A company that builds automated cold stores and drinks warehouses wants pallets stored many deep without fork-lift trucks in the racks. It needs a rail-guided pallet shuttle: a carrier vehicle that runs along the aisle and takes with it a smaller vehicle, which drives into the storage lanes and fetches or sets down pallets. The carrier also takes pallets from, and gives them to, stations beside the aisle.

The company orders under a frame contract, and its own fitters maintain the vehicles. Worn wheels must therefore come off without removing an axle. If control fails at full speed, the carrier must still stop before the rails end.

The maker cuts, folds, welds, machines and coats metal, and assembles electrics. Its suppliers offer castings, forgings, mouldings, extrusions, gears, drives and controls.

| Need | Target or limit |
|---|---|
| Payload, either vehicle | 1,500 kg |
| Pallet | 1,000 x 1,200 mm, long side across the lane |
| Aisle | up to 65 m, at 2.5 m/s |
| Lanes | up to 20 m deep; 80 m/min empty, 40 loaded |
| Pallet raised | within 2 s |
| Pause between lane trips | 10 s at most |
| Aisle rails | IPE 140, 970 mm gauge |
| Lane mouths | 618 mm from aisle centre |
| Lane running surfaces | 60 mm above rail top, inner edges 846 mm apart |
| Stored pallets' underside | 230 mm above rail top |
| Carrier | 2,500 mm long, 900 mm above rail top |
| Both vehicles, empty | 1,100 kg |
| Supply | 400 V three-phase, 4.5 kW mean |
| Surroundings | -30 to +45 °C |
| Emergency stop | PL d, ISO 13849-1 |
| Volume, works cost | 350 sets a year, 40,000 euros each |

**Design reasoning**

**A bay that is open on both sides**

The lanes fix the heights. The lane vehicle, or satellite, runs 60 mm above the aisle rails, and pallets stand at 230 mm. It has to leave the carrier, the mother, on either side, so no frame member in the bay may rise into its path. I hang the frame between the rails: 15 mm side plates with 100 x 60 x 5 tubes beside them, topping out at 15 mm. Drives and electrics go in a housing at each end of the bay.

The worst moment for the frame comes as the satellite's front wheels reach a lane. Its centre is then 218 mm off the aisle's middle, and one rail bears (218 + 485)/970 of 1,755 kg plus half of a 700 kg mother, about 1,620 kg. The side member on that side gets 6.2 kN at each track bearer. If only the outer wheels touch, that acts 420 mm inside them: 2.6 kN m on a section modulus of about 33,500 mm³, or 78 MPa. S355 carries that once, but the welds take it on every trip, so their fatigue life has to be worked out.

To move pallets sideways I consider rollers and chains. Rollers across the bay would block the satellite. Two chains 1,050 mm apart run under the pallet's edges and leave the middle free. Their tops are at 230 mm, level with the lanes. The satellite's deck is at 205 mm when lowered and 250 mm when raised, so one lift clears chains and lanes alike by 20 mm.

**Getting 2.5 tonnes moving, and stopping it**

Loaded, everything weighs 2,455 kg. Four wheels would each carry 6 kN at 2.5 m/s on polyurethane, and 8 kN at a standstill as the satellite crosses. Eight wheels of 200 x 60 mm halve that, though an uneven rail can still put 8 kN on one. At about 90 mm from the bearing this bends the 40 mm axle with 720 N m, or 115 MPa, so the axles are 42CrMo4.

Rolling takes about 2% of the weight, 480 N. A 3 kW motor at 6:1 gives 115 N m, or 1,150 N at the tread, and 2,300 N at its peak. It reaches 1,450/6 x π x 0.2 = 152 m/min, just over 2.5 m/s. With one driven axle the peak would need a grip of 2,300/6,020 = 0.38, too much on a frosty rail. A 10B chain therefore drives a second axle, and 0.19 is enough with a full load. One motor and a chain also cost less than two motors. The motor stands upright, which the height limit allows and the length limit rewards. A link with rubber bushes takes its torque.

Only the right rail guides. Two pairs of rollers straddle its web, so gauge errors cannot jam the vehicle.

The 40 N m brake gives 2,400 N. With its delay it needs 3.4 m from full speed, far more than a buffer can offer. A speed monitor reads a code tape on the rail, independently of the controller, and drops the brake if the mother is too fast for the way left. It acts from 4.5 m out at full speed. A limit switch trips 140 mm before the buffers meet, at no more than 0.3 m/s, and the stop then takes 70 mm.

A single brake that is never tested reaches PL c at most. So at every halt, before a pallet or the satellite crosses, the motor pushes against the closed brake with 33 N m, or 2,000 N at the tread. If the brake slips, the mother stays put. With 2,000 N a full stop takes 4.0 m, and the monitor leaves 4.5 m. The satellite's 4 N m brake is tested with 3.3 N m each time it docks, and a satellite whose brake slips stays in the bay. That torque gives 770 N, which stops it loaded in 0.54 m; it sees a stored pallet from 0.98 m. A single tested brake needs a hundred tests for each emergency stop expected. At one a minute, they take under two hours.

The conveyor needs about 90 N m: 14.7 kN of pallet, 0.15 of drag on the polyethylene strips, and a 40 mm sprocket radius. Its 1.5 kW gearmotor gives 185 N m at 0.3 m/s. One common shaft keeps both chains in step.

**Energy for a vehicle without a cable**

A cable reel would have to follow the satellite for 20 m under stored pallets. A lithium battery dislikes being charged at -30 °C, and here it would be charged after every trip. Going in loaded and coming back empty takes about 15 kJ with losses and controls. A 48 V, 40 F supercapacitor holds 46 kJ, and 70 A at about 42 V returns the 15 kJ in 5 s. Copper brushes in the bay floor do this while the satellite is docked.

Eight 120 mm wheels run in close pairs, so when one crosses the 18 mm gap to the lane, its neighbour is on firm track. The 1 kW motor at 14:1 gives 690 N, against 345 N of rolling drag when loaded. On the brake alone it stops from 40 m/min in 0.45 m.

**Lifting 45 mm in a flat body**

The deck and pallet weigh 15.2 kN. Sliding screws, at perhaps 35% efficiency, would draw 1.0 kW through a two-second lift. Cranks need less than half of that on average, and they start and stop gently. Four cranks of 25 mm throw turn through 130°, which gives 2 x 25 x cos 25° = 45 mm. Mid-stroke torque is 15.2 kN x 25 mm = 380 N m. The gearmotor and chain give 420 N m rated, a thin margin, and 800 N m at the peak. With the load evenly shared, each roller bears 3.8 kN at 7.6 mm from its crank, so its 12 mm stud sees 170 MPa.

Two link bars turn the second shaft. Links flip if they pass dead centre, so the stroke ends 25° short of it, and bolted stops catch the links 4° further on.

**What 350 a year pays for**

The cost aim rules out bored housings in large machined frames. Frames are laser-cut plate and sawn tube, mostly S355, welded in a jig, with bought flange bearings bolted on. All but the conveyor's are set to a gauge and dowelled. Axle slots open upward, so each driven axle drops in with its sprockets and bearings on. The mother's wheel cores are 184 mm across, and turning them from solid would waste much of the bar. At 2,800 a year, sand-cast iron pays for its patterns. The satellite's small cores are turned from C45. All treads are polyurethane, moulded on and keyed into two grooves. Covers are 2 and 3 mm sheet, mostly folded. Gearmotors, chains, sprockets, rollers and controls are bought, except for a small board that switches the brakes.

**Cables, assembly and service**

A conductor rail on the left aisle rail feeds the mother, since a trailing cable over 65 m would need a reel or a festoon. Cables between the housings run through the frame's long tubes. At the near end they drop inside a guard into a tray below the axles. In the satellite one flat loom lies on the base, under every shaft.

The order is: weld, ream and coat the chassis; lower in the axles; fit wheels, guides and collector; then the bay, the conveyor and the wired housings. The satellite is built aside and lowered in last. A driven wheel comes off with six screws, an idler with one end bolt. The satellite's wheels come off with the deck raised.

**Check against the brief**

- Payload: not shown yet. The static stresses above are for a centred pallet; fatigue of welds and axles is still to be calculated, and so are the lift's studs and shafts under uneven load. With the pallet on two rollers, a stud sees 340 MPa. The lift has the least in hand, and is to be tested with an off-centre pallet.
- Stations: the conveyor's 185 N m are twice the 90 it needs. The stations' height and gap must be asked of the buyer, and the handover tested.
- Speeds: 2.5 m/s in the aisle and 40 m/min loaded are met by calculation. 80 m/min empty is to be tested, as the capacitor's voltage falls during a trip, to about 39 V. It takes the motor's rated 3,000 rpm; if the motor's data don't give that at 39 V, it needs a faster winding.
- Raising: 1.1 s plus ramps by calculation at 48 V; to be tested with the capacitor run down.
- Aisle length: missed as it stands. Rails and conductor rail are laid out for a 4 m section; at 65 m the conductor rail also needs expansion joints. Both must be drawn in joined lengths that wheels, guide rollers and collector pass smoothly.
- Lane depth and pause: about 5 s of charging by estimate; to be tested.
- Rails, lanes and pallet: met as drawn, with 970 mm gauge, tracks at 60 mm and 846 mm apart, and chains at 230 mm. The chain reaches 603 mm from the centre, or 614 mm with its take-up fully out, which leaves only 4 mm to the lane. The tolerances of rail, lane and guides must be added up against that, and the take-up shortened if they exceed it.
- Length and height: met, 2,248 mm over the buffers and 785 mm.
- Mass: estimated at 955 kg, to be weighed. The drawn rails, lanes and end stops, another 200 kg, are not in it.
- Mean power: to be tested. Acceleration peaks at 2,300 N x 2.5 m/s = 5.8 kW for a few seconds.
- Temperature: the cold end is missed as it stands, because the cabinets have no heaters yet. Both must get them, with the fans off while they heat, and so must the satellite's electronics unless rated for -30 °C; their draw has to be worked out. The warm end is to be tested.
- Emergency stop: to be assessed. It is laid out for PL d, with torque removed in two ways but only one travel brake on each vehicle, which is why both are tested at halts. A brake that fails between two tests has no second one behind it; the assessment must settle whether each vehicle gets one.
- Stop at the rail's end: to be tested. The braked wheels carry about half the weight, so 4.5 m take a grip of 0.15. It must be measured on a frosty rail, and the monitor's curve set to it.
- Wheel change: met, as every axle stays in place.
- Cost: not costed; suppliers' prices must be set against the 40,000 euros. Laser-cut frames, bought bearing units, cast wheels and one travel motor serve it.

One more weakness can't stay. The satellite has no reserve battery, so a flat one needs a service lead at either end, for which a fitter would crawl up to 20 m under stored pallets. A non-rechargeable battery fit for -30 °C must refill the capacitor for the way home; its size has to be worked out.

**Short rails, cold cabinets and a stranded satellite**

The joined rails, the heaters and the battery are not in the model that follows. The battery, the assessment of the emergency stop and the sums still open above hold up every release, the heaters those for cold stores, the rails any aisle over 4 m.

design.py (build123d, millimetres) builds the pieces and their assembly, and ends with product, the parts list, where each made piece names the folder of its shop programs. Its other words: bodies: what moves as one, the first standing still; joins: how the copies of a body hold; joints: a tree, each at 0 in the pose drawn; lifts_off: kept on by its weight, or free to be pulled out; stops: copies that meet at the end of a range; loops: pins that close a linkage; couples: gears, screws, belts and cables; followers: pushed along until they touch; cables: drawn only; order: each copy with the way it comes from, and how far; show: about six seconds of the product at work; stands: false if it is held, hung or bolted down; mounted: what a wall, door or bench holds; carries: the load of its use; yearly: how many are made in a year; spec: the ratings, loads, sizes and flows of such a product; drives: what moves each axis; tools: tool points with their payload; tolerances: datums, sizes and fits that matter, by piece. Part 1 of 6:

FILE: design.py
"""Rail-guided pallet shuttle: a mother vehicle with chain conveyor, and the supercapacitor satellite that it carries.

The aisle runs along y, the storage lanes along x. Heights of the mother count from the rail top, those of the satellite from its track.
"""

import math
from collections import defaultdict
from functools import cache

from build123d import *


# ---------------------------------------------------------------- sizes: standard parts
THREAD_PITCH = {3: 0.5, 4: 0.7, 5: 0.8, 6: 1, 8: 1.25, 10: 1.5, 12: 1.75, 14: 2}
CLEAR = {3: 3.4, 4: 4.5, 5: 5.5, 6: 6.6, 8: 9, 10: 11, 12: 13.5, 14: 16}
CAP_HEAD = {5: (8.5, 4), 8: (13, 6), 10: (16, 8), 12: (18, 10), 14: (21, 12)}  # ISO 4762: head, key
BUTTON_HEAD = {3: (5.7, 2), 4: (7.6, 2.5), 5: (9.5, 3), 6: (10.5, 4), 8: (14, 5), 10: (17.5, 6)}  # ISO 7380: head, key
HEX_HEAD = {5: (8, 3.5, 4.7), 8: (13, 5.3, 6.8), 10: (16, 6.4, 8.4), 12: (18, 7.5, 10.8), 14: (21, 8.8, 12.8)}  # flats, bolt head, nut
THICK_WASHERS = {10: (10.5, 28, 4), 12: (13, 35, 5)}  # DIN 6340: bore, outside, thickness
CLINCH = {5: (6.4, 8.7, 2), 6: (8.7, 11, 4)}  # hole, body, height
# DIN 6885 by shaft: width, height, depth in the shaft
KEYS = {22: (6, 6, 3.5), 25: (8, 7, 4), 30: (8, 7, 4), 32: (10, 8, 5), 35: (10, 8, 5), 40: (12, 8, 5)}
# ISO 606: pitch, roller, inside, over the inner link, over the pins, plate height
CHAINS = {"08B": (12.7, 8.51, 7.75, 11.3, 17, 11.8), "10B": (15.875, 10.16, 9.65, 13.3, 19.6, 14.7), "12B": (19.05, 12.07, 11.68, 15.6, 22.7, 16.1),
          "16B": (25.4, 15.88, 17.02, 25.4, 36.1, 21)}
# Flange units are bought undrilled. Each is set to a gauge and bolted; then its two dowel seats are drilled and reamed through the plate's own holes
UCF208 = dict(bore=40, ring=52, length=51.2, hub=100, high=36, flange=15, bolts=[(x, y) for x in (-51, 51) for y in (-51, 51)], ear=14,
              dowel=8, dowels=[(0, -57), (0, 57)])
UCFL206 = dict(bore=30, ring=40, length=40.2, hub=80, high=31, flange=13, bolts=[(-58.5, 0), (58.5, 0)], ear=15.5,
               dowel=6, dowels=[(-42, -15), (42, -15)])
UCFL207 = dict(bore=35, ring=48, length=44.4, hub=90, high=34, flange=15, bolts=[(-65, 0), (65, 0)], ear=15.5,
               dowel=6, dowels=[(-50, -15), (50, -15)])
CAM_ROLLER_D, CAM_ROLLER_W, CAM_ROLLER_GAP = 32, 14, 0.6  # cam follower KRV32
CAM_STUD_D, CAM_STUD_L, CAM_STUD_SHANK, CAM_STUD_PITCH = 12, 25, 12, 1.5  # its stud: a ground shank, then M12 x 1.5
DOWEL_L = 24
IDLER_BEARING = (35, 72, 27)  # 3207-2RS: bore, outside, width
SAT_BEARING = (20, 47, 20.6)  # 3204-2RS
CIRCLIPS = {72: (75, 2.5), 47: (49.5, 1.75)}  # DIN 472 by bore: groove, thickness
FIT = 0.03  # a sliding seat's clearance, off the shaft
RING_PRESS = 0.025  # a wheel's bore is this much under its bearing, whose outer ring turns under load
PANEL_HOLE, LAMP_HOLE, PHOTOCELL_HOLE = 22.3, 12.2, 18.5
LEAD_HOLE, LOOM_HOLE, STUD_L, PLUG_T = 16, 30, 20, 3
FAN, FAN_SCREWS, FILTER_T = 120, 105, 8
ENTRY_L, ENTRY_W, ENTRY_SLOT = 176, 24, 11  # the cut-out for a cable entry frame, and the gap between its lips
RIM_GROOVE_W, RIM_GROOVE_DEEP = 6, 1.5  # two grooves in each wheel's rim key its tread

# ---------------------------------------------------------------- sizes: aisle and lanes
RAIL_H, RAIL_W, RAIL_WEB, RAIL_FLANGE = 140, 73, 4.7, 6.9  # IPE 140
GAUGE = 970
RAIL_X = GAUGE / 2
TRAVEL = (-166, 1300)  # an aisle is up to 65 m long, and 4 m of it are drawn
STOP_W, STOP_H, STOP_FLANGE, STOP_T, STOP_NOTCH = 1070, 85, 60, 5, 200
STOP_BOLTS, GUSSET_T = [(s * RAIL_X + x, -26) for s in (-1, 1) for x in (-21, 21)], 8
ANCHOR_X, ANCHORS = 21, range(-1200, 2401, 900)  # M10 bolts hold rails and lanes on the rack's beams, levelled on shims
STAND_BOLTS, LASER_PLUGS = [(x, 42) for x in (-60, 60)], (-18, 28)
CONDUIT_X, CONDUIT_Y, CONDUIT_CLIPS = 325, -40, (-90, 90)
POLES = [-40, -60, -80, -100]  # heights of the busbar's three phases and earth
CONDUCTOR_X, FEED_L, BUSBAR_T, CAP_L, CAP_WALL, CAP_GRIP, CONDUCTOR_BACK = 7, 50, 20, 40, 3, 0.04, 20
HANGER_T, HANGER_W, HANGER_PLAY, HANGER_SCREWS, HANGERS = 8, 30, 0.4, (-45, -95), range(-1200, 2401, 900)
BUSBAR_X = RAIL_WEB / 2 + HANGER_T - RAIL_X
# End of the aisle. Loaded, the brake gives 2400 N on 2455 kg, and needs 3.4 m from 2.5 m/s with its 0.08 s of delay. So a code tape runs
# along the right rail, and a speed monitor that needs neither laser nor PLC drops the brake whenever the mother is faster than
# v = sqrt(2 x 0.7 m/s2 x s), s being the way left to the trip cam: it bites 4.5 m ahead at full speed, and lets 0.3 m/s pass at the cam.
# The cam under the left rail's flange trips the overtravel switch 140 mm before the buffers meet; 0.3 m/s takes 70 mm
CODE_Z, CODE_W, CODE_T = -95, 30, 0.5
TRIP_FROM_STOP, TRIP_L, TRIP_RAMP, TRIP_ANGLE, TRIP_T, TRIP_X = 158, 130, 42, 30, 5, (-67, -12)
TRIP_SCREWS = [(-24, y) for y in (-45, 45)]
LANE_START, LANE_RUN = 618, 1300  # a lane is many pallets deep; one bay is drawn, on plain legs
LANE_LEG, LANE_T, LANE_TIES, TARGET_W = 120, 4, (-450, 450), 160
LANE_EYE_Y, LANE_EYE_Z = 578, 36  # beside each near inner wheel
FLARE_L, FLARE_ANGLE = 80, 10  # the lips of tracks and lanes open at their ends, and gather a corner roller that comes up to 14 mm aside
FLARE = FLARE_L * math.tan(math.radians(FLARE_ANGLE))

# ---------------------------------------------------------------- sizes: mother, frame
WHEEL_D, WHEEL_W, TREAD_T = 200, 60, 8
AXLE_Z = WHEEL_D / 2
INNER_Y = 669
OUTER_Y = INNER_Y + 14 * CHAINS["10B"][0]
SIDE_X, SIDE_T, SIDE_TOP, SIDE_BOTTOM = 420, 15, 204, -52
SIDE_STEP_Y, SIDE_STEP_Z, NOSE_Z = 975, 20, 35
FRAME_TOP, TUBE_W, TUBE_H, TUBE_WALL, TUBE_Y = 15, 100, 60, 5, 755
WALL_Y, WALL_T, WALL_TOP, WALL_BOTTOM, BAY_X = 545, 10, 222, -62, 603
CHEEK_Y = WALL_Y + WALL_T
END_Y, END_T, END_TOP, SKIRT_T = 1072, 12, 84, 3
NOSE_Y = END_Y - SKIRT_T - END_T
AXLE_SLOT, SHAFT_SLOT = 44, 36  # the shafts drop in with their bearings on
TRACK_Z, TRACK_T, TRACK_IN, TRACK_OUT, TRACK_L, TRACK_LIP = 60, 5, 423, 497, 1200, 34
TRACK_SCREWS = (-550, -185, 185, 550)
BEARER_Y, BEARER_W, BEARER_H, BEARER_L = 471, 50, 40, TRACK_L - 2 * PLUG_T
FLOOR_W, FLOOR_L, FLOOR_T = 850, 820, 5
FLOOR_LUG_L, FLOOR_LUG_W, FLOOR_LUG_PITCH, CHARGE_W, CHARGE_L = 30, 7, 48, 174, 260
FLOOR_SCREWS = [(x, y) for x in (-395, 395) for y in (-385, 0, 385)]
CHARGE_X, CHARGE_POLE_Y, CHARGE_LEAD_X, CHARGE_LEAD_HOLE, CHARGE_HOLE = 278, 37, 275, 26, (269, -23)
CHARGE_SCREWS = [(x, y) for x in (-72, 72) for y in (-115, 115)]
BUFFER_X, BUFFER_Z, BUFFER_D, BUFFER_L = 487, 57, 70, 52
GUIDE_D, GUIDE_Y, GUIDE_LOW, GUIDE_H, GUIDE_THROW = 100, 1028, -58, 36, 1.5  # the stems pass the rail's flange by 7 mm
GUIDE_OFFSET = RAIL_WEB / 2 + GUIDE_D / 2 + 0.15  # the gap to the web is set by turning each roller's eccentric sleeve
SWITCH_X, SWITCH_Y, SWITCH_Z, SWITCH_LEAD_Z = -505, 1025, 105, 72
SWITCH_SCREWS, SWITCH_PIVOT, SWITCH_LEVER = [(-15, -30), (15, 30)], -55, 67  # EN 50041: holes 30 x 60
CLAMP_Z, CLAMP_SCREW, CLAMP_WALL = 35, 17, 3.5
BRACKET_T, COLLECTOR_X, COLLECTOR_SCREWS = 6, -366, [(-1020, -50), (-1020, -90)]
READER_X, READER_FOOT, READER_L = -COLLECTOR_X, 12, 44  # the code reader hangs on a second collector plate

# ---------------------------------------------------------------- sizes: mother, drives
AXLE_D, AXLE_SEAT, AXLE_SHOULDER, AXLE_END, AXLE_KEY_X = 40, 35, 437, 488, 290
HUB_D, HUB_FLANGE, HUB_T, HUB_PILOT, WHEEL_PCD = 60, 110, 14, 60, 84
WHEEL_SINK, WHEEL_SCREW_SEAT, WHEEL_BOSS, WHEEL_BOSS_TOP, RIM_T = 18, 13, 116, 27, 12
WHEEL_WEB, WHEEL_POCKET = (9, 21), 20  # as cast; the axle's end bolt stands 16.5 high in the pocket
SPIGOT_D, STUB_COLLAR = 25, 60
END_WASHER_D, SAT_WASHER_D, END_WASHER_T = 46, 36, 5
MOTOR_Y = OUTER_Y - 26
TORQUE_X, TORQUE_Y, TORQUE_Z, TORQUE_T = -225, 1015, 44, 12
# The gearmotor floats on its axle. An upright link with a rubber bush in each eye takes its torque (1.9 kN at the peak), and nothing else
TORQUE_LINK_L, TORQUE_LINK_W, TORQUE_LINK_T, RUBBER_D, RUBBER_BORE, RUBBER_SLEEVE_L = 60, 44, 20, 25, 17, 26
MOTOR_BOX_L, MOTOR_BOX_W, MOTOR_BOX_H, GLAND_L = 105, 100, 42, 25
TRAVEL_MOTOR_D, TRAVEL_MOTOR_Z, TRAVEL_BOX_Z = 196, AXLE_Z + 145, 75  # its terminal box faces the door, just above the band
MOTOR_LEAD = (-MOTOR_Y - (TRAVEL_MOTOR_D + MOTOR_BOX_H) / 2, TRAVEL_MOTOR_Z + TRAVEL_BOX_Z + MOTOR_BOX_L / 2)  # y, z of gland and grommet
CHAIN_Y, CHAIN_TOP, CHAIN_X, CHAIN_TEETH = 525, 230, 555, 13
CHAIN_Z = CHAIN_TOP - CHAINS["12B"][5] / 2 - CHAINS["12B"][0] / 2 / math.sin(math.pi / CHAIN_TEETH)
SNUB_X, SNUB_Z, SHAFT_Z, SHAFT_D, SHAFT_ENDS = 82, 100, -15, 30, (-605, 660)
BEAM_T, BEAM_NOTCH_X, BEAM_NOTCH_Z, BEAM_BOTTOM = 5, 390, 133, 67
BAR_W, BAR_H, BAR_L, BAR_BOLTS = 40, 25, 980, (-400, -135, 135, 400)
STRIP_T, RIDGE_W, RIDGE_H, STRIP_SCREWS = 9, 11, 3, [(x, y) for x in (-50, 50) for y in (-12.5, 12.5)]
BAR_Z = CHAIN_TOP - (CHAINS["12B"][5] + CHAINS["12B"][1]) / 2 - RIDGE_H - STRIP_T - BAR_H / 2
SHOE_D, SHOE_Y, SHOE_TRAVEL = 40, (INNER_Y + OUTER_Y) / 2, 35  # the tandem chain's shoe; its travel takes up 11 mm of chain
TAKE_UP, TAKE_UP_BLOCK, TAKE_UP_T, TAKE_UP_LUG_X, TAKE_UP_LUG_T = 22, 30, 20, 520, 12
DOCK_X, DOCK_Z, DOCK_LEADS = 405, 97, [(x, 150) for x in (-375, 375)]
# A beam crosses each mouth of the bay at the bumpers' height. The satellite breaks it 28 mm off centre, 48 mm before it reaches a lane
GAP_X, GAP_LEAD, GAP_CLIP, GAP_LEAD_D = 570, (578, 38), (535, 30), 4
DRIVE_CHAIN_Y, GEARBOX_Y, GEARBOX_Z, GEARBOX_BOLTS = 612, 650, 100, [(x, y) for x in (-52, 52) for y in (-28, 28)]
SOCKET_HOLE = 26
GEARBOX_X = -math.sqrt((10.5 * CHAINS["12B"][0]) ** 2 - (GEARBOX_Z - SHAFT_Z) ** 2)
SHAFT_KEY_SEATS = [(SHAFT_D, 12 - CHAIN_Y, 25), (SHAFT_D, CHAIN_Y - 12, 25), (SHAFT_D, DRIVE_CHAIN_Y + 20, 45)]

# ---------------------------------------------------------------- sizes: mother, covers
SHEET, SLOPE, CREASE_Z = 2, 9.5, 90
SKIRT_X, SKIRT_BOTTOM, ARCH_Z, SKIRT_TAB_Y, SKIRT_TAB_Z = 333, -58, 14, 992, (100, 166)
FENDER_X, FENDER_TOP, FENDER_END = 550, SIDE_TOP + SKIRT_T, 560
SHIM_T, SHIM_W = 3, 16  # cabinets and skirt tabs go in with this play a side, and are shimmed to the side plates as welded
CABINET_X = SIDE_X - SHIM_T
HOOD_X, BAND_TOP, BACK_Y, CABINET_FOOT = CABINET_X + SHEET, 312, 750, 172
FRONT_TOP, FRONT_RIDGE, REAR_TOP, REAR_RIDGE, REAR_SEAM = 737, 785, 545, 565, 837
FRONT_SEAM, REAR_VALLEY, FRONT_RETURN, REAR_RETURN = 890, 962, 1000, 992
EYE_D, EYE_Z, EYE_PANE_D, SHELF_Z, SHELF_T = 78, 264, 90, 216, 3
OPTIC_Y, OPTIC_SCREWS = -980, (-30, 30)
CHEEK_X = SIDE_X + SIDE_T / 2
FENDER_SCREWS, DECK_SCREWS, DECK_SEAM, STRIP_SCREW_Y = (820, 960), (580, 630), 675, 720
CABINET_SCREWS, SKIRT_SCREWS = [(780, 186), (1000, 186)], [(1010, 115), (1010, 150)]
FRONT_DOOR_SCREWS, REAR_DOOR_SCREWS = (345, 700), (345, 500)
FRONT_VENT, REAR_VENT, VENT_R, VENT_HOLE, VENT_PITCH = (-817, 408), (-900, 440), 57, 8, 12
ROOF_VENTS, ROOF_PLUGS = [(x, -815) for x in (-250, 250)], [(x, -775) for x in (-167, 167)]
DRIP_W, DRIP_L, DRIP_Z, DRIP_FALL, DRIP_RIM, DRAIN_W, DRAIN_H = 140, 132, 700, 10, 722, 30, 8  # the tray under the right rosette
ROOF_LAP, SEAL_W = 14, 10  # the front door's lip lies on a seal
ISOLATOR, STOP_BUTTON = (0, 478), (181, 481)
LAMPS = {"Amber lamp": (-197, 500), "Red lamp": (-162, 500), "Green lamp": (-197, 468), "Blue lamp": (-162, 468)}
SOUNDER, FRONT_SOCKET, REAR_SOCKET, DISPLAY = (-903, 408), (-944, 362), (-962, 356), (-803, 590)
KEY_SWITCH = (-MOTOR_Y, 640)  # on the left side
POST_X, POST_Y, POST_FOOT, POST_TOP, POST_SEAM, POST_IN = 600, 690, 210, 735, 620, 330
POST_EYE_X, POST_EYES, POST_EYE_D = 542, [309 + 88 * k for k in range(4)], 50
POST_BACK_T, POST_BOLTS, POST_LEAD, CAP_SCREWS = 3, [(400, z) for z in (245, 335, 500)], (381, 310), (370, 465, 560)
REAR_POST_IN, REAR_POST_TOP, DUCT_TOP, GUARD_IN, GUARD_Y, GUARD_TOP = 362, 570, 350, 520, 840, 655
SLOT_Z, SLOT_L, POST_SLOT_X, DUCT_SLOT_X = 246, 122, 485, 278
REAR_EYE, REFLECTOR, ANTENNA_LEAD_X = (532, 397), (530, 488), 480
ANTENNA, ANTENNA_SCREWS = (748, 612), (-30, 30)

# ---------------------------------------------------------------- sizes: mother, electrics
PLATE_T, PLATE_GAP = 5, 10
PLATE_Y = BACK_Y + SHEET + PLATE_GAP + PLATE_T
FRONT_PLATE, REAR_PLATE = (-112, 345, 218, 697), (-345, 345, 280, 525)
UPPER_RAIL, LOWER_RAIL = (116, 625, 450), (-10, 320, 200)  # x, z, length
# x, width, height, depth
MODULES = {"Circuit breaker": (-80, 54, 85, 70), "Main contactor": (-28, 45, 85, 110), "Safety relay": (10, 23, 100, 110),
           "Speed monitor": (48, 45, 100, 110), "Power supply": (105, 60, 120, 110), "Mother PLC": (240, 190, 100, 75)}
# A floor shuts each cabinet off from the drives, and a partition gives the travel motor a shaft of its own, with its own vents
PARTITION_X, CABINET_FLOOR, LEDGE_W, LEDGE_T, LEDGE_L, LEDGE_Y, LEDGE_SCREWS = -140, FENDER_TOP + SHEET, 20, 5, 200, -900, (-80, 80)
FRONT_LEDGES, REAR_LEDGES = (PARTITION_X + SHEET + LEDGE_W / 2, CABINET_X - SHEET - LEDGE_W / 2), [s * (CABINET_X - SHEET - LEDGE_W / 2) for s in (-1, 1)]
STRIP_ROW, INVERTER_ROW, UPPER_ROW, FEED_ROW, REAR_ROW = -797, -815, -835, -1020, 850  # where cables pass the floors
FRONT_ENTRIES = [(6, STRIP_ROW), (225, INVERTER_ROW), (6, UPPER_ROW), (162, FEED_ROW)]
REAR_ENTRIES = [(x, -REAR_ROW) for x in (-245, 0, 215)]
# No cable crosses over the running gear. What comes from the nose lies in the feed tray on the end plate; the rest drops inside a guard
# into the cable tray, which passes under axles and chain to the long tubes. The ties, one at each pair of holes, are left out
FEED_TRAY_X, FEED_TRAY_Y, FEED_TRAY_H, FEED_TRAY_SCREWS = 325, -992, 28, [(x, -NOSE_Y - END_T / 2) for x in (-290, 0, 290)]
TRAY_X, TRAY_Y, TRAY_LAP, TIE_HOLE, TIE_PITCH = 410, (-855, -760), 30, 6, 120
TRAY_BACK_TOP = FRAME_TOP - 10  # the tandem chain passes over it with its shoe fully down
RISER_X, RISER_Z = (-110, 235), (20, 195)
PARTITION_ENTRY = (-MOTOR_Y, 482)  # y, z; it stands upright
ISOLATOR_BACK, ISOLATOR_BLOCK, ISOLATOR_SCREWS = 82, 60, [(-39, 0), (39, 0)]
TERMINAL_STRIP, STOP_SENDER, SENDER_X = (140, 50, 60), (23, 80, 80), -95
CHASSIS_EARTH, CABINET_EARTH, DOOR_EARTH = (340, 55), (360, 262), (90, 380)
INVERTERS, INVERTER_SCREWS = [(290, 380), (175, 380)], [(0, -118), (0, 118)]
CHARGER, CHARGER_SCREWS = (-130, 405), [(x, y) for x in (-160, 160) for y in (-70, 70)]
RESISTOR, RESISTOR_SCREWS = (280, 402), [(0, -100), (0, 100)]
ACCESS_POINT, REMOTE_IO, ACCESS_SCREWS = (140, 455), (140, 335), [(-62, 0), (62, 0)]
BOARD_L, BOARD_W, BOARD_T, BOARD_LIFT = 90, 60, 1.6, 10
BOARD_HOLES, MOTHER_BOARD = [(x, y) for x in (-40, 40) for y in (-25, 25)], (-10, 470)

# ---------------------------------------------------------------- sizes: satellite
SAT_L, SAT_W, SAT_BODY = 1084, 947, 990
# 80 m/min empty, 40 m/min loaded: the travel driver holds it safely to the lower speed unless the lift switch sees the deck down.
# On the brake alone (933 N after 0.05 s), 1760 kg stop from 667 mm/s in 0.45 m; empty, the wheels' grip stops it from 1333 mm/s in 0.43 m
SAT_SPEED, SAT_LOADED_SPEED = 1333, 667
SAT_WHEEL_D, SAT_WHEEL_W, SAT_TREAD_T, SAT_WHEEL_Y, SAT_OUTER_X = 120, 40, 7, 448, 400
SAT_INNER_X = SAT_OUTER_X - 10 * CHAINS["08B"][0]
SAT_AXLE_Z = SAT_WHEEL_D / 2
BASE_Z, BASE_T, SAT_SIDE_Y, SAT_SIDE_T, SAT_SIDE_TOP, PANEL_T = -22, 6, 400, 15, 122, 5
BASE_TOP, PANEL_X, CORNER_X, CORNER_Y = BASE_Z + BASE_T, SAT_BODY / 2 - PANEL_T, 440, 321
COVER_Z, COVER_T, COVER_Y = 138, 3, 326
COVER_SCREWS = [(472, y) for y in (-290, -100, 100, 290)]
# Three bearers under the lid stand on the ribs. A foot of 1 kN between them sinks 3 mm, and nothing comes within 6 mm of the lid
LID_BEARERS, LID_BEARER_T, LID_BEARER_H, LID_LEG_W = (-245, 60, 245), 5, 22, 16
WINDOW_X, WINDOW_L, WINDOW_W, WINDOW_RIM, WINDOW_T, TAPE_T = 340, 70, 120, 12, 3, 1
CORNER_D, CORNER_LOW, CORNER_H, CORNER_T = 96, -26, 22, 15
CORNER_PLAY, CORNER_THROW = 2.5, 2  # each roller is set to this gap by its eccentric sleeve, and then passes a lane that is 3 mm under gauge
CORNER_AT = (SAT_L / 2 - CORNER_D / 2, TRACK_IN - CORNER_D / 2 - CORNER_PLAY)
BUMPER_Y, BUMPER_Z, RIB_SCREW_Z = 436, 49, 8
CONTROLS_Z, SAT_STOP_Y, START_Y, SAT_SOCKET_Y, SAT_ANTENNA_Z, SAT_LEAD = 94, -206, -265, 88, 22, (125, 22)
LASER_SCREWS, LASER_BEAM_Y, FINDER_TILT, SAT_PLUGS = (-41, 41), 14, 10, [(-108, CONTROLS_Z), (-120, 8)]
SIDE_TAG, COVER_NOTCHES, COVER_NOTCH_L = (170, 45, 28), (-235, 235), 50  # the tag's length, height and middle
DECK_TOP, DECK_IN, RAMP_X, RAMP_DROP, DECK_T, TREAD_PLATE_T, DECK_SKIRT_Z = 145, 328, 395, 8, 5, 3, 83
LUG_H, LUG_L, LUG_W, LUG_PITCH = 1.5, 24, 4, 34
TREAD_Z, DECK_GAP = DECK_TOP - LUG_H, 2.5
DECK_Y = (DECK_IN + SAT_W / 2) / 2
TREAD_SCREWS = [(x * LUG_PITCH, y * LUG_PITCH) for x in (-10, 0, 10) for y in (-1, 1)]
# inside the satellite
SAT_AXLE_D, SAT_SEAT, SAT_RECESS, SAT_SPIGOT, SAT_COLLAR, SAT_CHAIN_Y = 30, 25, 9, 18, 36, 225
RIB_Y, RIB_T, RIB_TOP, HORN_TOP = 291, 20, 33, 126
# The cranks end 25 degrees from the links' dead centres, where 3 mm of error in the shafts' spacing would still pass; it is set to 0.2 and dowelled
CAM_X, CAM_THROW, CAM_START, LINK_THROW = 185, 25, 25, 32
CAM_SWEEP = 180 - 2 * CAM_START
CAM_DROP = CAM_THROW * math.cos(math.radians(CAM_START))
LIFT = 2 * CAM_DROP
# At mid-stroke the driven shaft bears 610 N m (145 MPa) with 378 N m of torque at the sprocket, and 330 N m (125 MPa) at the rounded shoulder
CAM_SHAFT_D, CAM_SHOULDER_R = UCFL207["bore"], 1.5
CRANK_Y, CRANK_D, CRANK_T, CRANK_HUB, CRANK_L, CAM_KEY_Y = 292, 88, 34, 50, 54, 204
CRANK_FACE = CRANK_Y + CRANK_L
LIFT_BEAM_Y, LIFT_BEAM_T, LIFT_BEAM_Z = CRANK_FACE + 1.5, 15, 84
ACCESS_HOLE, KEY_HOLE, LIFT_CHAIN_Y = 28, 16, 231  # the chain runs 8 mm clear of bolt heads and bearing
LINK_Y, LINK_T, LINK_EYE, LINK_H, BUSH_BORE, BUSH_D, BUSH_PRESS = CRANK_FACE + 19, 12, 38, 24, 18, 24, 0.045
# A link's eye rises toward either dead centre, and meets the link stop 4 degrees past each end of the stroke
LINK_OVERRUN, LINK_STOP_L, LINK_STOP_H, LINK_STOP_BOLTS = 4, 90, 30, [(x, 12) for x in (-20, 20)]
LINK_STOP_Z = SAT_AXLE_Z - LINK_THROW * math.sin(math.radians(CAM_START - LINK_OVERRUN)) + LINK_EYE / 2
TIE_X, TIE_W, TIE_Z, COLUMN_X, COLUMN_LUG_T = 30, 40, 45, 336, 20
COLUMN_Y, COLUMN_H, COLUMN_SEAT_L, COLUMN_SEAT_Z = RIB_Y + RIB_T / 2, 83, 26, RIB_TOP - 1
SAT_MOTOR_Y, LIFT_MOTOR_Y, MOTOR_PLATE_T, SAT_FLANGE, LIFT_FLANGE, LIFT_SHAFT_D = -190, 188, 10, 100, 115, 32
GEAR_FLANGE_T, MOTOR_SLIDE, JACK_GAP = 14, (-4, 2), 12  # each gearmotor slides in slots to set its chain
MOTOR_PLUG_AT, MOTOR_PLUG_L, MOTOR_PLUG_RISE = 25, 45, 13
PAD_X, PAD_L, PAD_W, PAD_T, CONTACT_L, CONTACT_W, CONTACT_T = 305, 200, 170, 5, 150, 44, 4
PAD_SCREWS, CONTACT_SCREWS = [(x, y) for x in (-88, 88) for y in (-72, 72)], (-60, 60)
TERMINAL_HOLE, TERMINAL_L, TERMINAL_BUSH_T, LUG_T, LUG_REACH = 26, 42, 5, 3, 34
DIODE, DIODE_SCREWS = (336, 135), [(0, -44), (0, 44)]
SAT_SHOE, SAT_SHOE_SCREWS = ((SAT_INNER_X + SAT_OUTER_X) / 2, SAT_CHAIN_Y), [(0, -24), (0, 24)]
SADDLE_FOOT = 5  # the screws end 1 mm short of the contact pad under the base
SADDLES = {"Cable saddle": (106, [(x, 5, 90) for x in (-150, 20, 165)]),  # span; x, y, angle
           "Short cable saddle": (36, [(336, -92, 90), (420, -150, 0), (420, 45, 0)])}
CAPACITOR, CAPACITOR_SCREWS = (-330, -155), [(x, y) for x in (-105, 105) for y in (-85, 85)]
DRIVERS, DRIVER_SCREWS = [(110, 195), (-58, -225)], [(-42, 0), (42, 0)]
SAT_RAIL = (-397, 116, 340)  # x, y, length
SAT_MODULES = {"Rescue diodes": (-161, 18, 80, 75), "Converter fuse": (-143, 18, 80, 75), "Satellite breaker": (-77, 36, 80, 75),
               "Satellite contactor": (-35, 45, 80, 85), "Converter": (14, 40, 90, 90), "Satellite PLC": (76, 70, 90, 60),
               "Radio": (131, 28, 90, 80), "Stop receiver": (158, 23, 80, 55)}
SAT_BOARD, PALLET_SENSOR_SCREWS, PALLET_SENSOR_FOOT = (-285, 150), [(-30, -9), (-30, 9)], 5
LIFT_SWITCH, LIFT_SWITCH_SCREWS = (-4, -160), [(-22, 0), (-40, 0)]
LIFT_SWITCH_GAP = 1.5  # between its heads and the tie
EAR_TOP = -CAM_SHAFT_D / 2 - 3.5  # no motor plate's ear rises higher under a cam shaft

# ---------------------------------------------------------------- modelling helpers
X, Y, Z = Vector(1, 0, 0), Vector(0, 1, 0), Vector(0, 0, 1)
SIDES = (-1, 1)
CUT = Mode.SUBTRACT
UP, DOWN = (Align.CENTER, Align.CENTER, Align.MIN), (Align.CENTER, Align.CENTER, Align.MAX)


def at(x, y, z, axis=Z, across=None):
    """A place whose own z points along axis, and whose own x along across."""
    return Location(Plane((x, y, z), across or (Y if abs(axis.X) > 0.9 else X), axis))


def yz(x):
    """For a plate across x, from x on."""
    return at(x, 0, 0, X, Y)


def xz(y):
    """For a plate across y, up to y."""
    return at(0, y, 0, -Y, X)


def clock(angle):
    """A direction in the x-z plane, from +x upward."""
    return X.rotate(Axis.Y, -angle)


def spots(place, points, z=0, axis=Z):
    return [place * at(u, v, z, axis) for u, v in points]


def face_y(z):
    """Where the sloping end face lies at height z."""
    return -END_Y + max(z - CREASE_Z, 0) * math.tan(math.radians(SLOPE))


def on_slope(x, z):
    return at(x, face_y(z), z, (-Y).rotate(Axis.X, -SLOPE))


def block(x0, x1, y0, y1, z0, z1, mode=Mode.ADD):
    with Locations(((x0 + x1) / 2, (y0 + y1) / 2, (z0 + z1) / 2)):
        Box(abs(x1 - x0), abs(y1 - y0), abs(z1 - z0), mode=mode)


def rod(d, z0, z1, mode=Mode.ADD):
    with Locations((0, 0, (z0 + z1) / 2)):
        Cylinder(d / 2, abs(z1 - z0), mode=mode)


def holes(d, places, depth=50):
    """Holes that reach depth to either side of their places."""
    with Locations(*places):
        Cylinder(d / 2, 2 * depth, mode=CUT)


def outline(points, plane=Plane.XY):
    """A face from corners (u, v) or (u, v, radius)."""
    face = Face(Wire.make_polygon([p[:2] for p in points]))
    for u, v, radius in (p for p in points if len(p) == 3):
        face = face.fillet_2d(radius, [face.vertices().sort_by_distance((u, v, 0))[0]])
    return plane * (face if face.normal_at().Z > 0 else -face)


def both_ways(half):
    """An outline that is symmetric about u = 0, from its right half."""
    return [*half, *((-p[0], *p[1:]) for p in reversed(half))]


def steps(*lengths, chamfer=0.5, bore=False):
    """The line (r, z) of a shaft or bore from its steps (diameter, z0, z1), with every standing edge chamfered."""
    line, way = [], -1 if bore else 1
    for k, (d, z0, z1) in enumerate(lengths):
        for z, along, other in ((z0, 1, k - 1), (z1, -1, k + 1)):
            stands = not 0 <= other < len(lengths) or way * (d - lengths[other][0]) > 4 * chamfer
            line += [(d / 2 - way * chamfer, z), (d / 2, z + along * chamfer)][::along] if stands else [(d / 2, z)]
    return line


def section(outside, inside=None):
    """Half the section of a round piece, ready to revolve about z."""
    return outline([*outside, *reversed(inside or [(0, outside[0][1]), (0, outside[-1][1])])], Plane.XZ)


def tapped(d, depth, places, pitch=None, spare=3):
    """Blind threads, drilled some pitches deeper."""
    pitch = pitch or THREAD_PITCH[d]
    core, end = (d - pitch) / 2, depth + spare * pitch
    tool = Solid.revolve(outline([(0, 0), (d / 2, 0), (d / 2, -depth), (core, -depth), (core, -end), (0, -end - 0.6 * core)], Plane.XZ), 360, Axis.Z)
    with Locations(*places):
        add(tool, mode=CUT)


def countersunk(d, places, depth):
    """Holes for ISO 10642 heads."""
    with Locations(*places):
        Cylinder(CLEAR[d] / 2, depth, align=DOWN, mode=CUT)
        Cone(0, 1.12 * d, 1.12 * d, align=DOWN, mode=CUT)


def key_seats(seats):
    """Each is (shaft diameter, z, length)."""
    for d, z, length in seats:
        slot(length, KEYS[d][0], at(d / 2, 0, z, X, Z), KEYS[d][2])


def keyway_top(d):
    return d / 2 - KEYS[d][2] + KEYS[d][1] + 0.3


def keyway(d, z0, z1):
    block(0, keyway_top(d), -KEYS[d][0] / 2, KEYS[d][0] / 2, z0, z1, CUT)


def slot(length, width, place, depth=50, mode=CUT):
    """A slot along the place's own x that reaches depth to either side."""
    reach, r = (length - width) / 2, width / 2
    rim = Wire([Edge.make_line((-reach, -r), (reach, -r)), Edge.make_three_point_arc((reach, -r), (reach + r, 0), (reach, r)),
                Edge.make_line((reach, r), (-reach, r)), Edge.make_three_point_arc((-reach, r), (-reach - r, 0), (-reach, -r))])
    add(place * Pos(0, 0, -depth) * Solid.extrude(Face(rim), (0, 0, 2 * depth)), mode=mode)


def weave(pitch, columns, rows):
    """Place and angle of each lug of a tread pattern, so many to either side."""
    return [((i + 0.5) * pitch, (j + 0.5) * pitch, 45 if (i + j) % 2 else 135) for i in range(-columns, columns) for j in range(-rows, rows)]


def emboss(lugs, length, width, top, underside):
    foot, crown = (corners(-length / 2 - grow, length / 2 + grow, -width / 2 - grow, width / 2 + grow) for grow in (LUG_H, 0))
    with Locations(*[Pos(x, y) * Rot(0, 0, angle) for x, y, angle in lugs]):
        for z, mode in ((top, Mode.ADD), (underside, CUT)):
            add(Solid.make_loft([Wire.make_polygon(on_z(z, foot)), Wire.make_polygon(on_z(z + LUG_H, crown))], True), mode=mode)


def shared_edge(one, other):
    """The stretch along which two outlines run together, if any."""
    for a, b in zip(one, one[1:] + one[:1]):
        along = (b - a).normalized()
        for c, d in zip(other, other[1:] + other[:1]):
            if (c - a).cross(along).length + (d - a).cross(along).length < 1e-4:
                low, high = sorted(((c - a).dot(along), (d - a).dot(along)))
                if min(high, (b - a).length) - max(low, 0) > 1:
                    return a + along * max(low, 0), a + along * min(high, (b - a).length)


def folded(t, inward, *panels):
    """Sheet of thickness t behind the given faces: a base, then flanges, each bent from an earlier face at an inner radius of t."""
    panels = [[Vector(*p) for p in panel] for panel in panels]
    faces = [Face(Wire.make_polygon(panel)) for panel in panels]
    normals, bends = [faces[0].normal_at() * math.copysign(1, faces[0].normal_at().dot(inward))], []
    for j in range(1, len(panels)):
        i, (a, b) = next((i, edge) for i in range(j) if (edge := shared_edge(panels[i], panels[j])))
        along = (b - a).normalized()
        u, v = (way if faces[k].is_inside((a + b) / 2 + way * (3 * t)) else -way for k in (i, j) for way in [faces[k].normal_at().cross(along)])
        angle, outside = (-u).get_angle(v), v.dot(normals[i]) > 0
        hinge = (-u).cross(v).normalized()
        normals.append(normals[i].rotate(Axis((0, 0, 0), hinge), angle))
        setback = (2 * t if outside else t) * math.tan(math.radians(angle / 2))
        for k, way in ((i, u), (j, v)):
            faces[k] = (faces[k] - Face(Wire.make_polygon([a - along * t - way * 0.01, b + along * t - way * 0.01, b + along * t + way * setback,
                                                           a - along * t + way * setback]))).face()
        bends.append((i, j, a, along, u * setback, v * setback, hinge, angle, outside))
    solids = [Solid.extrude(face, normal * t) for face, normal in zip(faces, normals)]
    for i, j, a, along, start, end, hinge, angle, outside in bends:
        spans = []
        for k, shift in ((i, start), (j, end)):
            edges = [e for e in faces[k].edges() if all((e @ f - a - shift).cross(along).length < 1e-4 for f in (0, 1))]
            spans.append(min((sorted((e @ f - a).dot(along) for f in (0, 1)) for e in edges), key=lambda s: abs(s[0])))
        p, q = (a + start + along * s for s in (max(s[0] for s in spans), min(s[1] for s in spans)))
        strip = Face(Wire.make_polygon([p, q, q + normals[i] * t, p + normals[i] * t]))
        solids.append(Solid.revolve(strip, angle, Axis(p + normals[i] * (2 * t if outside else -t), hinge)))
    add(solids)


def on_x(x, points):
    return [(x, y, z) for y, z in points]


def on_y(y, points):
    return [(x, y, z) for x, z in points]


def on_z(z, points):
    return [(x, y, z) for x, y in points]


def corners(u0, u1, v0, v1):
    return [(u0, v0), (u1, v0), (u1, v1), (u0, v1)]


def moved(points, origin):
    return [(origin[0] + u, origin[1] + v) for u, v in points]


def rounded(width, high, radius):
    """A rectangle about the origin, with round corners."""
    return outline([(u, v, radius) for u, v in corners(-width / 2, width / 2, -high / 2, high / 2)])


def across(x0, x1, line):
    """Panels from x0 to x1 along a line of (y, z) points."""
    return [[(x0, *a), (x1, *a), (x1, *b), (x0, *b)] for a, b in zip(line, line[1:])]


def pitch_radius(size, teeth):
    return CHAINS[size][0] / 2 / math.sin(math.pi / teeth)


def centre_distance(size, small, large, links):
    free = links - (small + large) / 2
    return CHAINS[size][0] / 4 * (free + math.sqrt(free**2 - 2 * ((large - small) / math.pi) ** 2))


def chain_run(size, wheels, first_gap):
    """A closed chain round wheels (u, v, teeth, sense), 1 being anticlockwise.

    Gives its pins, and the angle of a tooth gap on each wheel; the first wheel's is given.
    """
    pitch, count = CHAINS[size][0], len(wheels)
    radii = [sense * pitch_radius(size, teeth) for _, _, teeth, sense in wheels]
    spans = []
    for k in range(count):
        (u0, v0, *_), (u1, v1, *_) = wheels[k], wheels[(k + 1) % count]
        apart, step = math.hypot(u1 - u0, v1 - v0), radii[(k + 1) % count] - radii[k]
        spans.append((math.atan2(v1 - v0, u1 - u0) - math.asin(step / apart), math.sqrt(apart**2 - step**2) / pitch))
    wraps = [(sense * (spans[k][0] - spans[k - 1][0])) % math.tau / math.tau * teeth for k, (_, _, teeth, sense) in enumerate(wheels)]
    straight = sum(length for _, length in spans)
    stretch = straight / (2 * round((straight + sum(wraps)) / 2) - sum(wraps))
    pins, gaps = [], []
    lead = wheels[0][3] * (math.radians(first_gap) - spans[-1][0] + wheels[0][3] * math.pi / 2) / math.tau * wheels[0][2] % 1
    for k, (u, v, teeth, sense) in enumerate(wheels):
        centre, spoke = Vector(u, v), Vector(0, -radii[k])
        gaps.append(math.degrees(spans[k - 1][0] + sense * (lead * math.tau / teeth - math.pi / 2)))
        while lead < wraps[k]:
            pins.append(centre + spoke.rotate(Axis.Z, math.degrees(spans[k - 1][0]) + sense * lead * 360 / teeth))
            lead += 1
        lead -= wraps[k]
        heading, length = spans[k]
        while lead < length / stretch - 1e-6:
            pins.append(centre + (spoke + X * (lead * stretch * pitch)).rotate(Axis.Z, math.degrees(heading)))
            lead += 1
        lead -= length / stretch
    return pins, [first_gap, *gaps[1:]]


# ---------------------------------------------------------------- chain drives: size, wheels, and the first wheel's keyway
SAT_MOTOR_X = SAT_INNER_X - centre_distance("08B", 15, 21, 44)
LIFT_MOTOR_X = centre_distance("16B", 10, 15, 22) - CAM_X
RUNS = {
    "Tandem chain": ("10B", [(-OUTER_Y, AXLE_Z, 20, 1), (-INNER_Y, AXLE_Z, 20, 1)], 90),
    "Conveyor chain": ("12B", [(0, SHAFT_Z, CHAIN_TEETH, 1), (SNUB_X, SNUB_Z, CHAIN_TEETH, -1), (CHAIN_X, CHAIN_Z, CHAIN_TEETH, 1),
                               (-CHAIN_X, CHAIN_Z, CHAIN_TEETH, 1), (-SNUB_X, SNUB_Z, CHAIN_TEETH, -1)], 90),
    "Conveyor drive chain": ("12B", [(0, SHAFT_Z, CHAIN_TEETH, 1), (GEARBOX_X, GEARBOX_Z, CHAIN_TEETH, 1)], 90),
    "Satellite drive chain": ("08B", [(SAT_INNER_X, SAT_AXLE_Z, 21, 1), (SAT_MOTOR_X, SAT_AXLE_Z, 15, 1)], 90),
    "Satellite tandem chain": ("08B", [(SAT_INNER_X, SAT_AXLE_Z, 16, 1), (SAT_OUTER_X, SAT_AXLE_Z, 16, 1)], 90),
    # 378 N m at the cams pull 6.2 kN: 16B-1 bears 9.5 kN for good, at 29 MPa on its pins
    "Lift chain": ("16B", [(-CAM_X, SAT_AXLE_Z, 15, 1), (LIFT_MOTOR_X, SAT_AXLE_Z, 10, 1)], 90 + CAM_START),
}
SPROCKETS = {  # chain, teeth, bore, hub, length
    "Axle sprocket": ("10B", 20, AXLE_D, 70, 55), "Conveyor sprocket": ("12B", CHAIN_TEETH, SHAFT_D, 56, 35),
    "Conveyor drive sprocket": ("12B", CHAIN_TEETH, SHAFT_D, 56, 50),
    "Satellite motor sprocket": ("08B", 15, 22, 45, 28), "Satellite drive sprocket": ("08B", 21, SAT_AXLE_D, 60, 28),
    "Satellite tandem sprocket": ("08B", 16, SAT_AXLE_D, 50, 28),
    "Lift motor sprocket": ("16B", 10, LIFT_SHAFT_D, 55, 52), "Cam shaft sprocket": ("16B", 15, CAM_SHAFT_D, 70, 70),
}


# ---------------------------------------------------------------- standard parts
def shank(d, length):
    return [(d / 2 - 0.12 * d, -length), (d / 2, 0.12 * d - length), (d / 2, 0)]


def hexagon(flats, z0, z1, mode=Mode.ADD):
    extrude(outline([tuple(Vector(flats / math.sqrt(3), 0).rotate(Axis.Z, 60 * k))[:2] for k in range(6)], Plane.XY.offset(z0)), z1 - z0,
            dir=Z, mode=mode)


@cache
def make_cap_screw(d, length):
    head, key = CAP_HEAD[d]
    with BuildPart() as screw:
        revolve(section([*shank(d, length), (head / 2, 0), (head / 2, 0.9 * d), (head / 2 - 0.1 * d, d)]), Axis.Z)
        hexagon(key, 0.45 * d, d, CUT)
    return screw.part


@cache
def make_button_screw(d, length):
    head, key = BUTTON_HEAD[d]
    with BuildPart() as screw:
        revolve(section([*shank(d, length), (head / 2, 0), (head / 2, 0.1 * d), (0.38 * head, 0.38 * d), (0.65 * key, 0.55 * d)]), Axis.Z)
        hexagon(key, 0.2 * d, d, CUT)
    return screw.part


@cache
def make_countersunk_screw(d, length):
    with BuildPart() as screw:
        revolve(section([*shank(d, length)[:2], (d / 2, -0.62 * d), (1.12 * d, 0)]), Axis.Z)
        hexagon(BUTTON_HEAD[d][1], -0.44 * d, 0, CUT)
    return screw.part


@cache
def make_hex_bolt(d, length):
    with BuildPart() as bolt:
        revolve(section(shank(d, length)), Axis.Z)
        hexagon(HEX_HEAD[d][0], 0, HEX_HEAD[d][1])
    return bolt.part


@cache
def make_set_screw(d, length):
    with BuildPart() as screw:
        revolve(section(shank(d, length)), Axis.Z)
        hexagon(d / 2, -2, 0, CUT)
    return screw.part


@cache
def make_nut(d, flats=None, high=None):
    with BuildPart() as nut:
        hexagon(flats or HEX_HEAD[d][0], 0, high or HEX_HEAD[d][2])
        holes(d, [(0, 0)])
    return nut.part


@cache
def make_clinch_nut(d):
    hole, body, high = CLINCH[d]
    with BuildPart() as nut:
        rod(body, 0, high)
        rod(hole, -0.9, 0)
        holes(d, [(0, 0)])
    return nut.part


@cache
def make_ring(bore, outside, length):
    """A washer, bush or bearing ring."""
    with BuildPart() as ring:
        rod(outside, 0, length)
        rod(bore, 0, length, CUT)
    return ring.part


@cache
def make_bush(length):
    with BuildPart() as bush:
        revolve(section(steps((BUSH_D + BUSH_PRESS, 0, length)), steps((BUSH_BORE, 0, length), bore=True)), Axis.Z)
    return bush.part


@cache
def make_dowel(d):
    with BuildPart() as pin:
        revolve(section(steps((d, 0, DOWEL_L))), Axis.Z)
    return pin.part


@cache
def make_bearing_outer(bore, outside, width):
    seal = bore + 0.38 * (outside - bore)
    with BuildPart() as ring:
        revolve(section(steps((outside, 0, width), chamfer=1),
                        steps((outside - 9, 0, 0.5), (seal + 0.1, 0.5, width - 0.5), (outside - 9, width - 0.5, width), chamfer=0.1, bore=True)),
                Axis.Z)
    return ring.part


@cache
def make_bearing_inner(bore, outside, width):
    with BuildPart() as ring:
        revolve(section(steps((bore + 0.38 * (outside - bore), 0, width), chamfer=0.3), steps((bore, 0, width), chamfer=1, bore=True)), Axis.Z)
    return ring.part


@cache
def make_circlip(bore):
    groove, thick = CIRCLIPS[bore]
    with BuildPart() as clip:
        rod(groove, 0, thick)
        rod(0.88 * bore, 0, thick, CUT)
        block(-4, 4, -groove, 0, 0, thick, CUT)
    return clip.part


@cache
def make_key(d, length):
    """It lies in its seat in a shaft of d along z."""
    width, high, depth = KEYS[d]
    with BuildPart() as key:
        slot(length, width, at(d / 2 - depth + high / 2, 0, 0, X, Z), high / 2, Mode.ADD)
    return key.part


@cache
def make_standoff():
    with BuildPart() as standoff:
        hexagon(5.5, 0, BOARD_LIFT)
        rod(3, -5, 0)
        rod(3, BOARD_LIFT - 7, BOARD_LIFT, CUT)
    return standoff.part


def flange_housing(bore, ring, length, hub, high, flange, bolts, ear, dowel, dowels):
    with BuildPart() as housing:
        with BuildSketch():
            if len(bolts) == 4:
                RectangleRounded(2 * (bolts[-1][0] + ear), 2 * (bolts[-1][1] + ear), ear)
            else:
                reach = bolts[-1][0]
                lean = (hub / 2 - ear) / reach
                flank = [(reach + ear * lean, ear * math.sqrt(1 - lean**2)), (hub / 2 * lean, hub / 2 * math.sqrt(1 - lean**2))]
                add(outline(both_ways([*((u, -v) for u, v in reversed(flank)), *flank])))
                Circle(hub / 2)
                with Locations(*bolts):
                    Circle(ear)
        extrude(amount=flange)
        with Locations((0, 0, flange)):
            Cone(hub / 2 - 1, 0.45 * hub, high - flange, align=UP)
        rod(ring + 0.1, 0, high, CUT)
        rod(0.72 * hub, 0, 5, CUT)
        rod(0.72 * hub, high - 4, high, CUT)
        holes(CLEAR[14], bolts)
        if dowels:
            holes(dowel, dowels)
    return housing.part


def flange_insert(bore, ring, length, **_):
    with BuildPart() as insert:
        revolve(section(steps((ring, 2, length)), steps((bore, 2, length), bore=True)), Axis.Z)
        holes(6, [at(0, ring / 2, length - 4.5, Y)], bore / 3)
    return insert.part


@cache
def make_axle_bearing():
    return flange_housing(**UCF208)


@cache
def make_axle_bearing_insert():
    return flange_insert(**UCF208)


@cache
def make_shaft_bearing():
    """The conveyor shaft's units need no dowels."""
    return flange_housing(**UCFL206 | {"dowels": []})


@cache
def make_satellite_axle_bearing():
    return flange_housing(**UCFL206)


@cache
def make_shaft_bearing_insert():
    return flange_insert(**UCFL206)


@cache
def make_cam_bearing():
    return flange_housing(**UCFL207)


@cache
def make_cam_bearing_insert():
    return flange_insert(**UCFL207)


@cache
def make_shim():
    """A pack of slotted leaves, of which as many go in as fill the gap."""
    with BuildPart() as shim:
        extrude(rounded(SHIM_W, SHIM_W, 2), SHIM_T)
        slot(SHIM_W + CLEAR[6], CLEAR[6], Pos(SHIM_W / 2, 0))
    return shim.part


def tooth_width(size):
    return 0.93 * CHAINS[size][2]


def toothed_disc(size, teeth):
    """The teeth of a sprocket, with a gap on +x."""
    pitch, roller = CHAINS[size][:2]
    radius, seat, gap, tips = pitch_radius(size, teeth), 0.505 * roller, [], []
    for r, a in ((seat, -62), (seat, 0), (seat, 62)):
        gap.append(Vector(radius - r * math.cos(math.radians(a)), r * math.sin(math.radians(a))))
    tip = Vector(radius + 0.2 * pitch, 0).rotate(Axis.Z, 0.9 * 180 / teeth)
    tooth = [Edge.make_three_point_arc(*gap), Edge.make_line(gap[2], tip),
             Edge.make_line(tip, back := Vector(tip.X, -tip.Y).rotate(Axis.Z, 360 / teeth)),
             Edge.make_line(back, gap[0].rotate(Axis.Z, 360 / teeth))]
    extrude(Face(Wire([e.rotate(Axis.Z, 360 * k / teeth) for k in range(teeth) for e in tooth])), tooth_width(size) / 2, both=True)


def set_screw_z(name):
    return SPROCKETS[name][4] / 2


@cache
def make_sprocket(name):
    """The teeth are centred on z = 0, the hub points along +z, and the keyway along +x."""
    size, teeth, bore, hub, length = SPROCKETS[name]
    with BuildPart() as sprocket:
        toothed_disc(size, teeth)
        rod(hub, 0, length - tooth_width(size) / 2)
        holes(bore, [(0, 0)], length)
        keyway(bore, -length, length)
        holes(6, [at(0, hub / 2, set_screw_z(name), Y)], hub / 2)
    return sprocket.part


@cache
def make_idler_sprocket():
    with BuildPart() as sprocket:
        toothed_disc("12B", CHAIN_TEETH)
        rod(44, -8, 8)
        holes(24.1, [(0, 0)])
    return sprocket.part

@cache
def make_idler_sleeve():
    with BuildPart() as sleeve:
        rod(24, -BAR_W / 2, BAR_W / 2)
        rod(28, 8.1, BAR_W / 2)
        rod(28, -BAR_W / 2, -8.1)
        holes(10.5, [(0, 0)])
    return sleeve.part


@cache
def make_chain(name):
    pitch, roller, inside, link, over, high = CHAINS[RUNS[name][0]]
    pins, ends = chain_run(*RUNS[name])[0], [(-pitch / 2, 0), (pitch / 2, 0)]
    with BuildPart() as inner:
        slot(pitch + high, high, Pos(), link / 2, Mode.ADD)
        block(-2 * pitch, 2 * pitch, -high, high, -inside / 2, inside / 2, CUT)
        with Locations(*ends):
            Cylinder(roller / 2, inside)
        holes(0.5 * roller, ends)
    with BuildPart() as outer:
        slot(pitch + high, high, Pos(), over / 2 - 1, Mode.ADD)
        block(-2 * pitch, 2 * pitch, -high, high, -link / 2 - 0.1, link / 2 + 0.1, CUT)
        with Locations(*ends):
            Cylinder(0.25 * roller - 0.05, over)
    links = [Location((p + q) / 2, (0, 0, math.degrees(math.atan2(q.Y - p.Y, q.X - p.X)))) for p, q in zip(pins, pins[1:] + pins[:1])]
    return Part(Compound([(outer if k % 2 else inner).part.solid().moved(place) for k, place in enumerate(links)]).wrapped)


@cache
def make_tandem_shoe():
    """A round slide shoe on a stem, which is bolted in a slot of the side plate at z = 0."""
    reach = SIDE_X - TANDEM_X
    with BuildPart() as shoe:
        revolve(section(steps((32, 0, 12), (24, 12, reach - 12), (SHOE_D, reach - 12, reach + 12), chamfer=1)), Axis.Z)
        rod(12, 0, 24, CUT)
    return shoe.part


@cache
def make_satellite_shoe():
    """A slide shoe under the chain's lower run, raised by a screw with a lock nut."""
    top = SAT_AXLE_Z - pitch_radius("08B", 16) - CHAINS["08B"][5] / 2 - BASE_TOP - 0.7
    with BuildPart() as shoe:
        extrude(rounded(26, 64, 4), 4)
        rod(22, 0, 18)
        hexagon(19, 18, 23)
        rod(12, 23, top - 10)
        extrude(outline(both_ways([(20, top - 10), (20, top - 4), (8, top)]), Plane.XZ), 11, both=True)
        holes(CLEAR[5], SAT_SHOE_SCREWS)
    return shoe.part


@cache
def make_roller(d, high):
    """A polyurethane guide roller on its bearing; it stands on z = 0."""
    with BuildPart() as roller:
        revolve(section(steps((d, 0, high), chamfer=2), steps((0.6 * d, 0, 2), (28.1, 2, high - 2), (0.6 * d, high - 2, high), bore=True)), Axis.Z)
    return roller.part


@cache
def make_roller_sleeve(high, length, bolt, throw=0):
    """With a throw it is eccentric, and has a hexagon to set it by."""
    with BuildPart() as sleeve:
        rod(28, 0, high)
        rod(34, 0, 1.9)
        rod(34, high - 1.9, high)
        with Locations((0, throw)):
            rod(18, 0, length)
        if throw:
            hexagon(27, max(length - 11, high), length)
        holes(bolt + 0.5, [(0, throw)], length)
    return sleeve.part


@cache
def make_cam_roller():
    back, front = CAM_ROLLER_GAP, CAM_ROLLER_GAP + CAM_ROLLER_W
    with BuildPart() as roller:
        revolve(section(steps((CAM_ROLLER_D, back, front)),
                        steps((23.2, back, back + 1.5), (18.1, back + 1.5, front - 1.5), (23.2, front - 1.5, front), chamfer=0.1, bore=True)), Axis.Z)
    return roller.part


@cache
def make_cam_stud():
    collar, top, fit = CAM_ROLLER_GAP + 1.4, CAM_ROLLER_W + 2 * CAM_ROLLER_GAP, CAM_STUD_D / 2 - 0.005
    with BuildPart() as stud:
        revolve(section([*shank(CAM_STUD_D, CAM_STUD_L)[:2], (CAM_STUD_D / 2, -CAM_STUD_SHANK - 1), (fit, -CAM_STUD_SHANK), (fit, 0), (11.5, 0),
                         (11.5, collar), (9, collar), (9, top - collar), (11.5, top - collar), (11.5, top)]), Axis.Z)
        hexagon(6, top - 6, top, CUT)
    return stud.part


@cache
def make_buffer():
    with BuildPart() as buffer:
        revolve(section([*shank(12, 16), (BUFFER_D / 2, 0), (BUFFER_D / 2, 4), (BUFFER_D / 2 - 5, BUFFER_L)]), Axis.Z)
        fillet(buffer.edges().group_by(Axis.Z)[-1], 8)
    return buffer.part


@cache
def make_bumper():
    with BuildPart() as bumper:
        block(-37, 37, -24, 24, 0, (SAT_L - SAT_BODY) / 2)
        chamfer(bumper.edges().group_by(Axis.Z)[-1], 3)
        holes(CLEAR[8], [(0, 0)])
        rod(17, 11, 50, CUT)
    return bumper.part


# ---------------------------------------------------------------- gearmotors
@cache
def make_induction_motor(d, length, box_z, gland=False):
    """A finned frame on z = 0. The lid of its terminal box faces +x, and a gland +y."""
    lid = d / 2 + MOTOR_BOX_H
    with BuildPart() as motor:
        rod(d - 24, 0, length)
        rod(d - 8, 0, 14)
        with PolarLocations(0, 24):
            block(0, d / 2, -1.5, 1.5, 24, length - 8)
        block(0, lid, -MOTOR_BOX_W / 2, MOTOR_BOX_W / 2, box_z, box_z + MOTOR_BOX_L)
        holes(8, spots(at(lid, 0, box_z + MOTOR_BOX_L / 2, X), corners(-40, 40, -42, 42)), 3)  # the lid's screws
        if gland:
            with Locations(at(lid - MOTOR_BOX_H / 2, MOTOR_BOX_W / 2, box_z + MOTOR_BOX_L / 2, Y)):
                rod(27, 0, 6)
                rod(22, 0, GLAND_L)
    return motor.part


@cache
def make_can(d, length, release=False):
    """A brake or encoder housing with its plug; a lever beside it lifts a brake by hand."""
    with BuildPart() as can:
        revolve(section(steps((d, 0, length), chamfer=2)), Axis.Z)
        with Locations(at(0, 0, length / 2, X)):
            rod(14, 0, d / 2 + 10)
        if release:
            block(-4, 4, -d / 2 - 10, 2 - d / 2, 0.3 * length, 0.5 * length)
            block(-4, 4, -d / 2 - 10, -d / 2 - 4, 0.3 * length, 1.6 * length)
    return can.part


@cache
def make_travel_gearbox():
    """Bevel gearbox about its hollow shaft on z; +x points up to the motor, +y to the torque arm."""
    with BuildPart() as gearbox:
        extrude(outline([(-72, -80, 50), (-72, 80, 50), (125, 80, 12), (125, -80, 12)]), 55, both=True)
        rod(110, -62, 62)
        with Locations(at(125, MOTOR_Y - OUTER_Y, 0, X)):
            rod(160, 0, 20)
        eye = (TORQUE_Z - AXLE_Z, TORQUE_Y - OUTER_Y)
        slot(math.hypot(*eye) + 44, 44, Pos(eye[0] / 2, eye[1] / 2, 57.5) * Rot(0, 0, math.degrees(math.atan2(eye[1], eye[0]))), 7.5, Mode.ADD)
        holes(58.1, [(0, 0)], 70)
        rod(66.2, 60, 70, CUT)
        rod(66.2, -70, -60, CUT)
        holes(12, [eye], 70)
    return gearbox.part


@cache
def make_travel_output():
    with BuildPart() as shaft:
        rod(58, -65, 65)
        rod(66, 60.1, 75)
        rod(66, -65, -60.1)
        holes(AXLE_D, [(0, 0)], 80)
        keyway(AXLE_D, -80, 80)
        holes(6, [at(0, 33, 70, Y)], 20)
    return shaft.part


@cache
def make_conveyor_gearbox():
    """Bevel gearbox behind its flange face at z = 0; +x points to the motor."""
    with BuildPart() as gearbox:
        extrude(outline([(-80, -75, 40), (80, -75, 8), (80, 75, 8), (-80, 75, 40)]), -150)
        with Locations(at(80, 5, -92, X)):
            rod(140, 0, 14)
        rod(SHAFT_D + 0.1, -100, 0, CUT)
        rod(40.2, -100, -80, CUT)
        with Locations(*GEARBOX_BOLTS):
            rod(10, -20, 0, CUT)
    return gearbox.part


@cache
def make_planetary_gearbox(flange, d, length, shaft):
    with BuildPart() as gearbox:
        extrude(rounded(flange, flange, 8), -GEAR_FLANGE_T)
        rod(d, -length, 0)
        rod(shaft + 0.1, -60, 0, CUT)
        rod(40.2, -60, -40, CUT)
        holes(8, flange_holes(flange), GEAR_FLANGE_T)
    return gearbox.part


def flange_holes(flange):
    """Four holes on a circle of 115 in a flange of 100, and of 130 in one of 115."""
    return corners(*[s * (flange + 15) / math.sqrt(8) for s in (-1, 1, -1, 1)])


@cache
def make_output_shaft(d, inside, length, key_length):
    """A gearbox's output with its key; its collar lies inside, between the bearings."""
    with BuildPart() as shaft:
        revolve(section(steps((40, 0.1 - inside, 19.9 - inside), (d, 19.9 - inside, length))), Axis.Z)
        with Locations((0, 0, length - 2 - key_length / 2)):
            add(make_key(d, key_length))
    return shaft.part


@cache
def make_brushless_motor(side, length):
    """Its angled socket, drawn with the plug on, faces the rear."""
    with BuildPart() as motor:
        block(-side / 2, side / 2, -side / 2, side / 2, 0, length)
        chamfer(motor.edges().filter_by(Axis.Z), 0.2 * side)
        block(-12, 12, 0, side / 2 + MOTOR_PLUG_RISE + 12, length - MOTOR_PLUG_AT - 12, length - MOTOR_PLUG_AT + 12)
        with Locations((0, side / 2 + MOTOR_PLUG_RISE, length - MOTOR_PLUG_AT)):
            rod(22, 0, MOTOR_PLUG_L)
    return motor.part


# ---------------------------------------------------------------- bought electrics
@cache
def make_panel_device(disc, thick, collar, high):
    """The front of a 22 mm device: a disc on the panel, a collar, and the thread behind."""
    with BuildPart() as device:
        rod(disc, 0, thick)
        rod(collar, 0, high)
        chamfer(device.edges().group_by(Axis.Z)[-1], 1)
        rod(22, -16, 0)
    return device.part
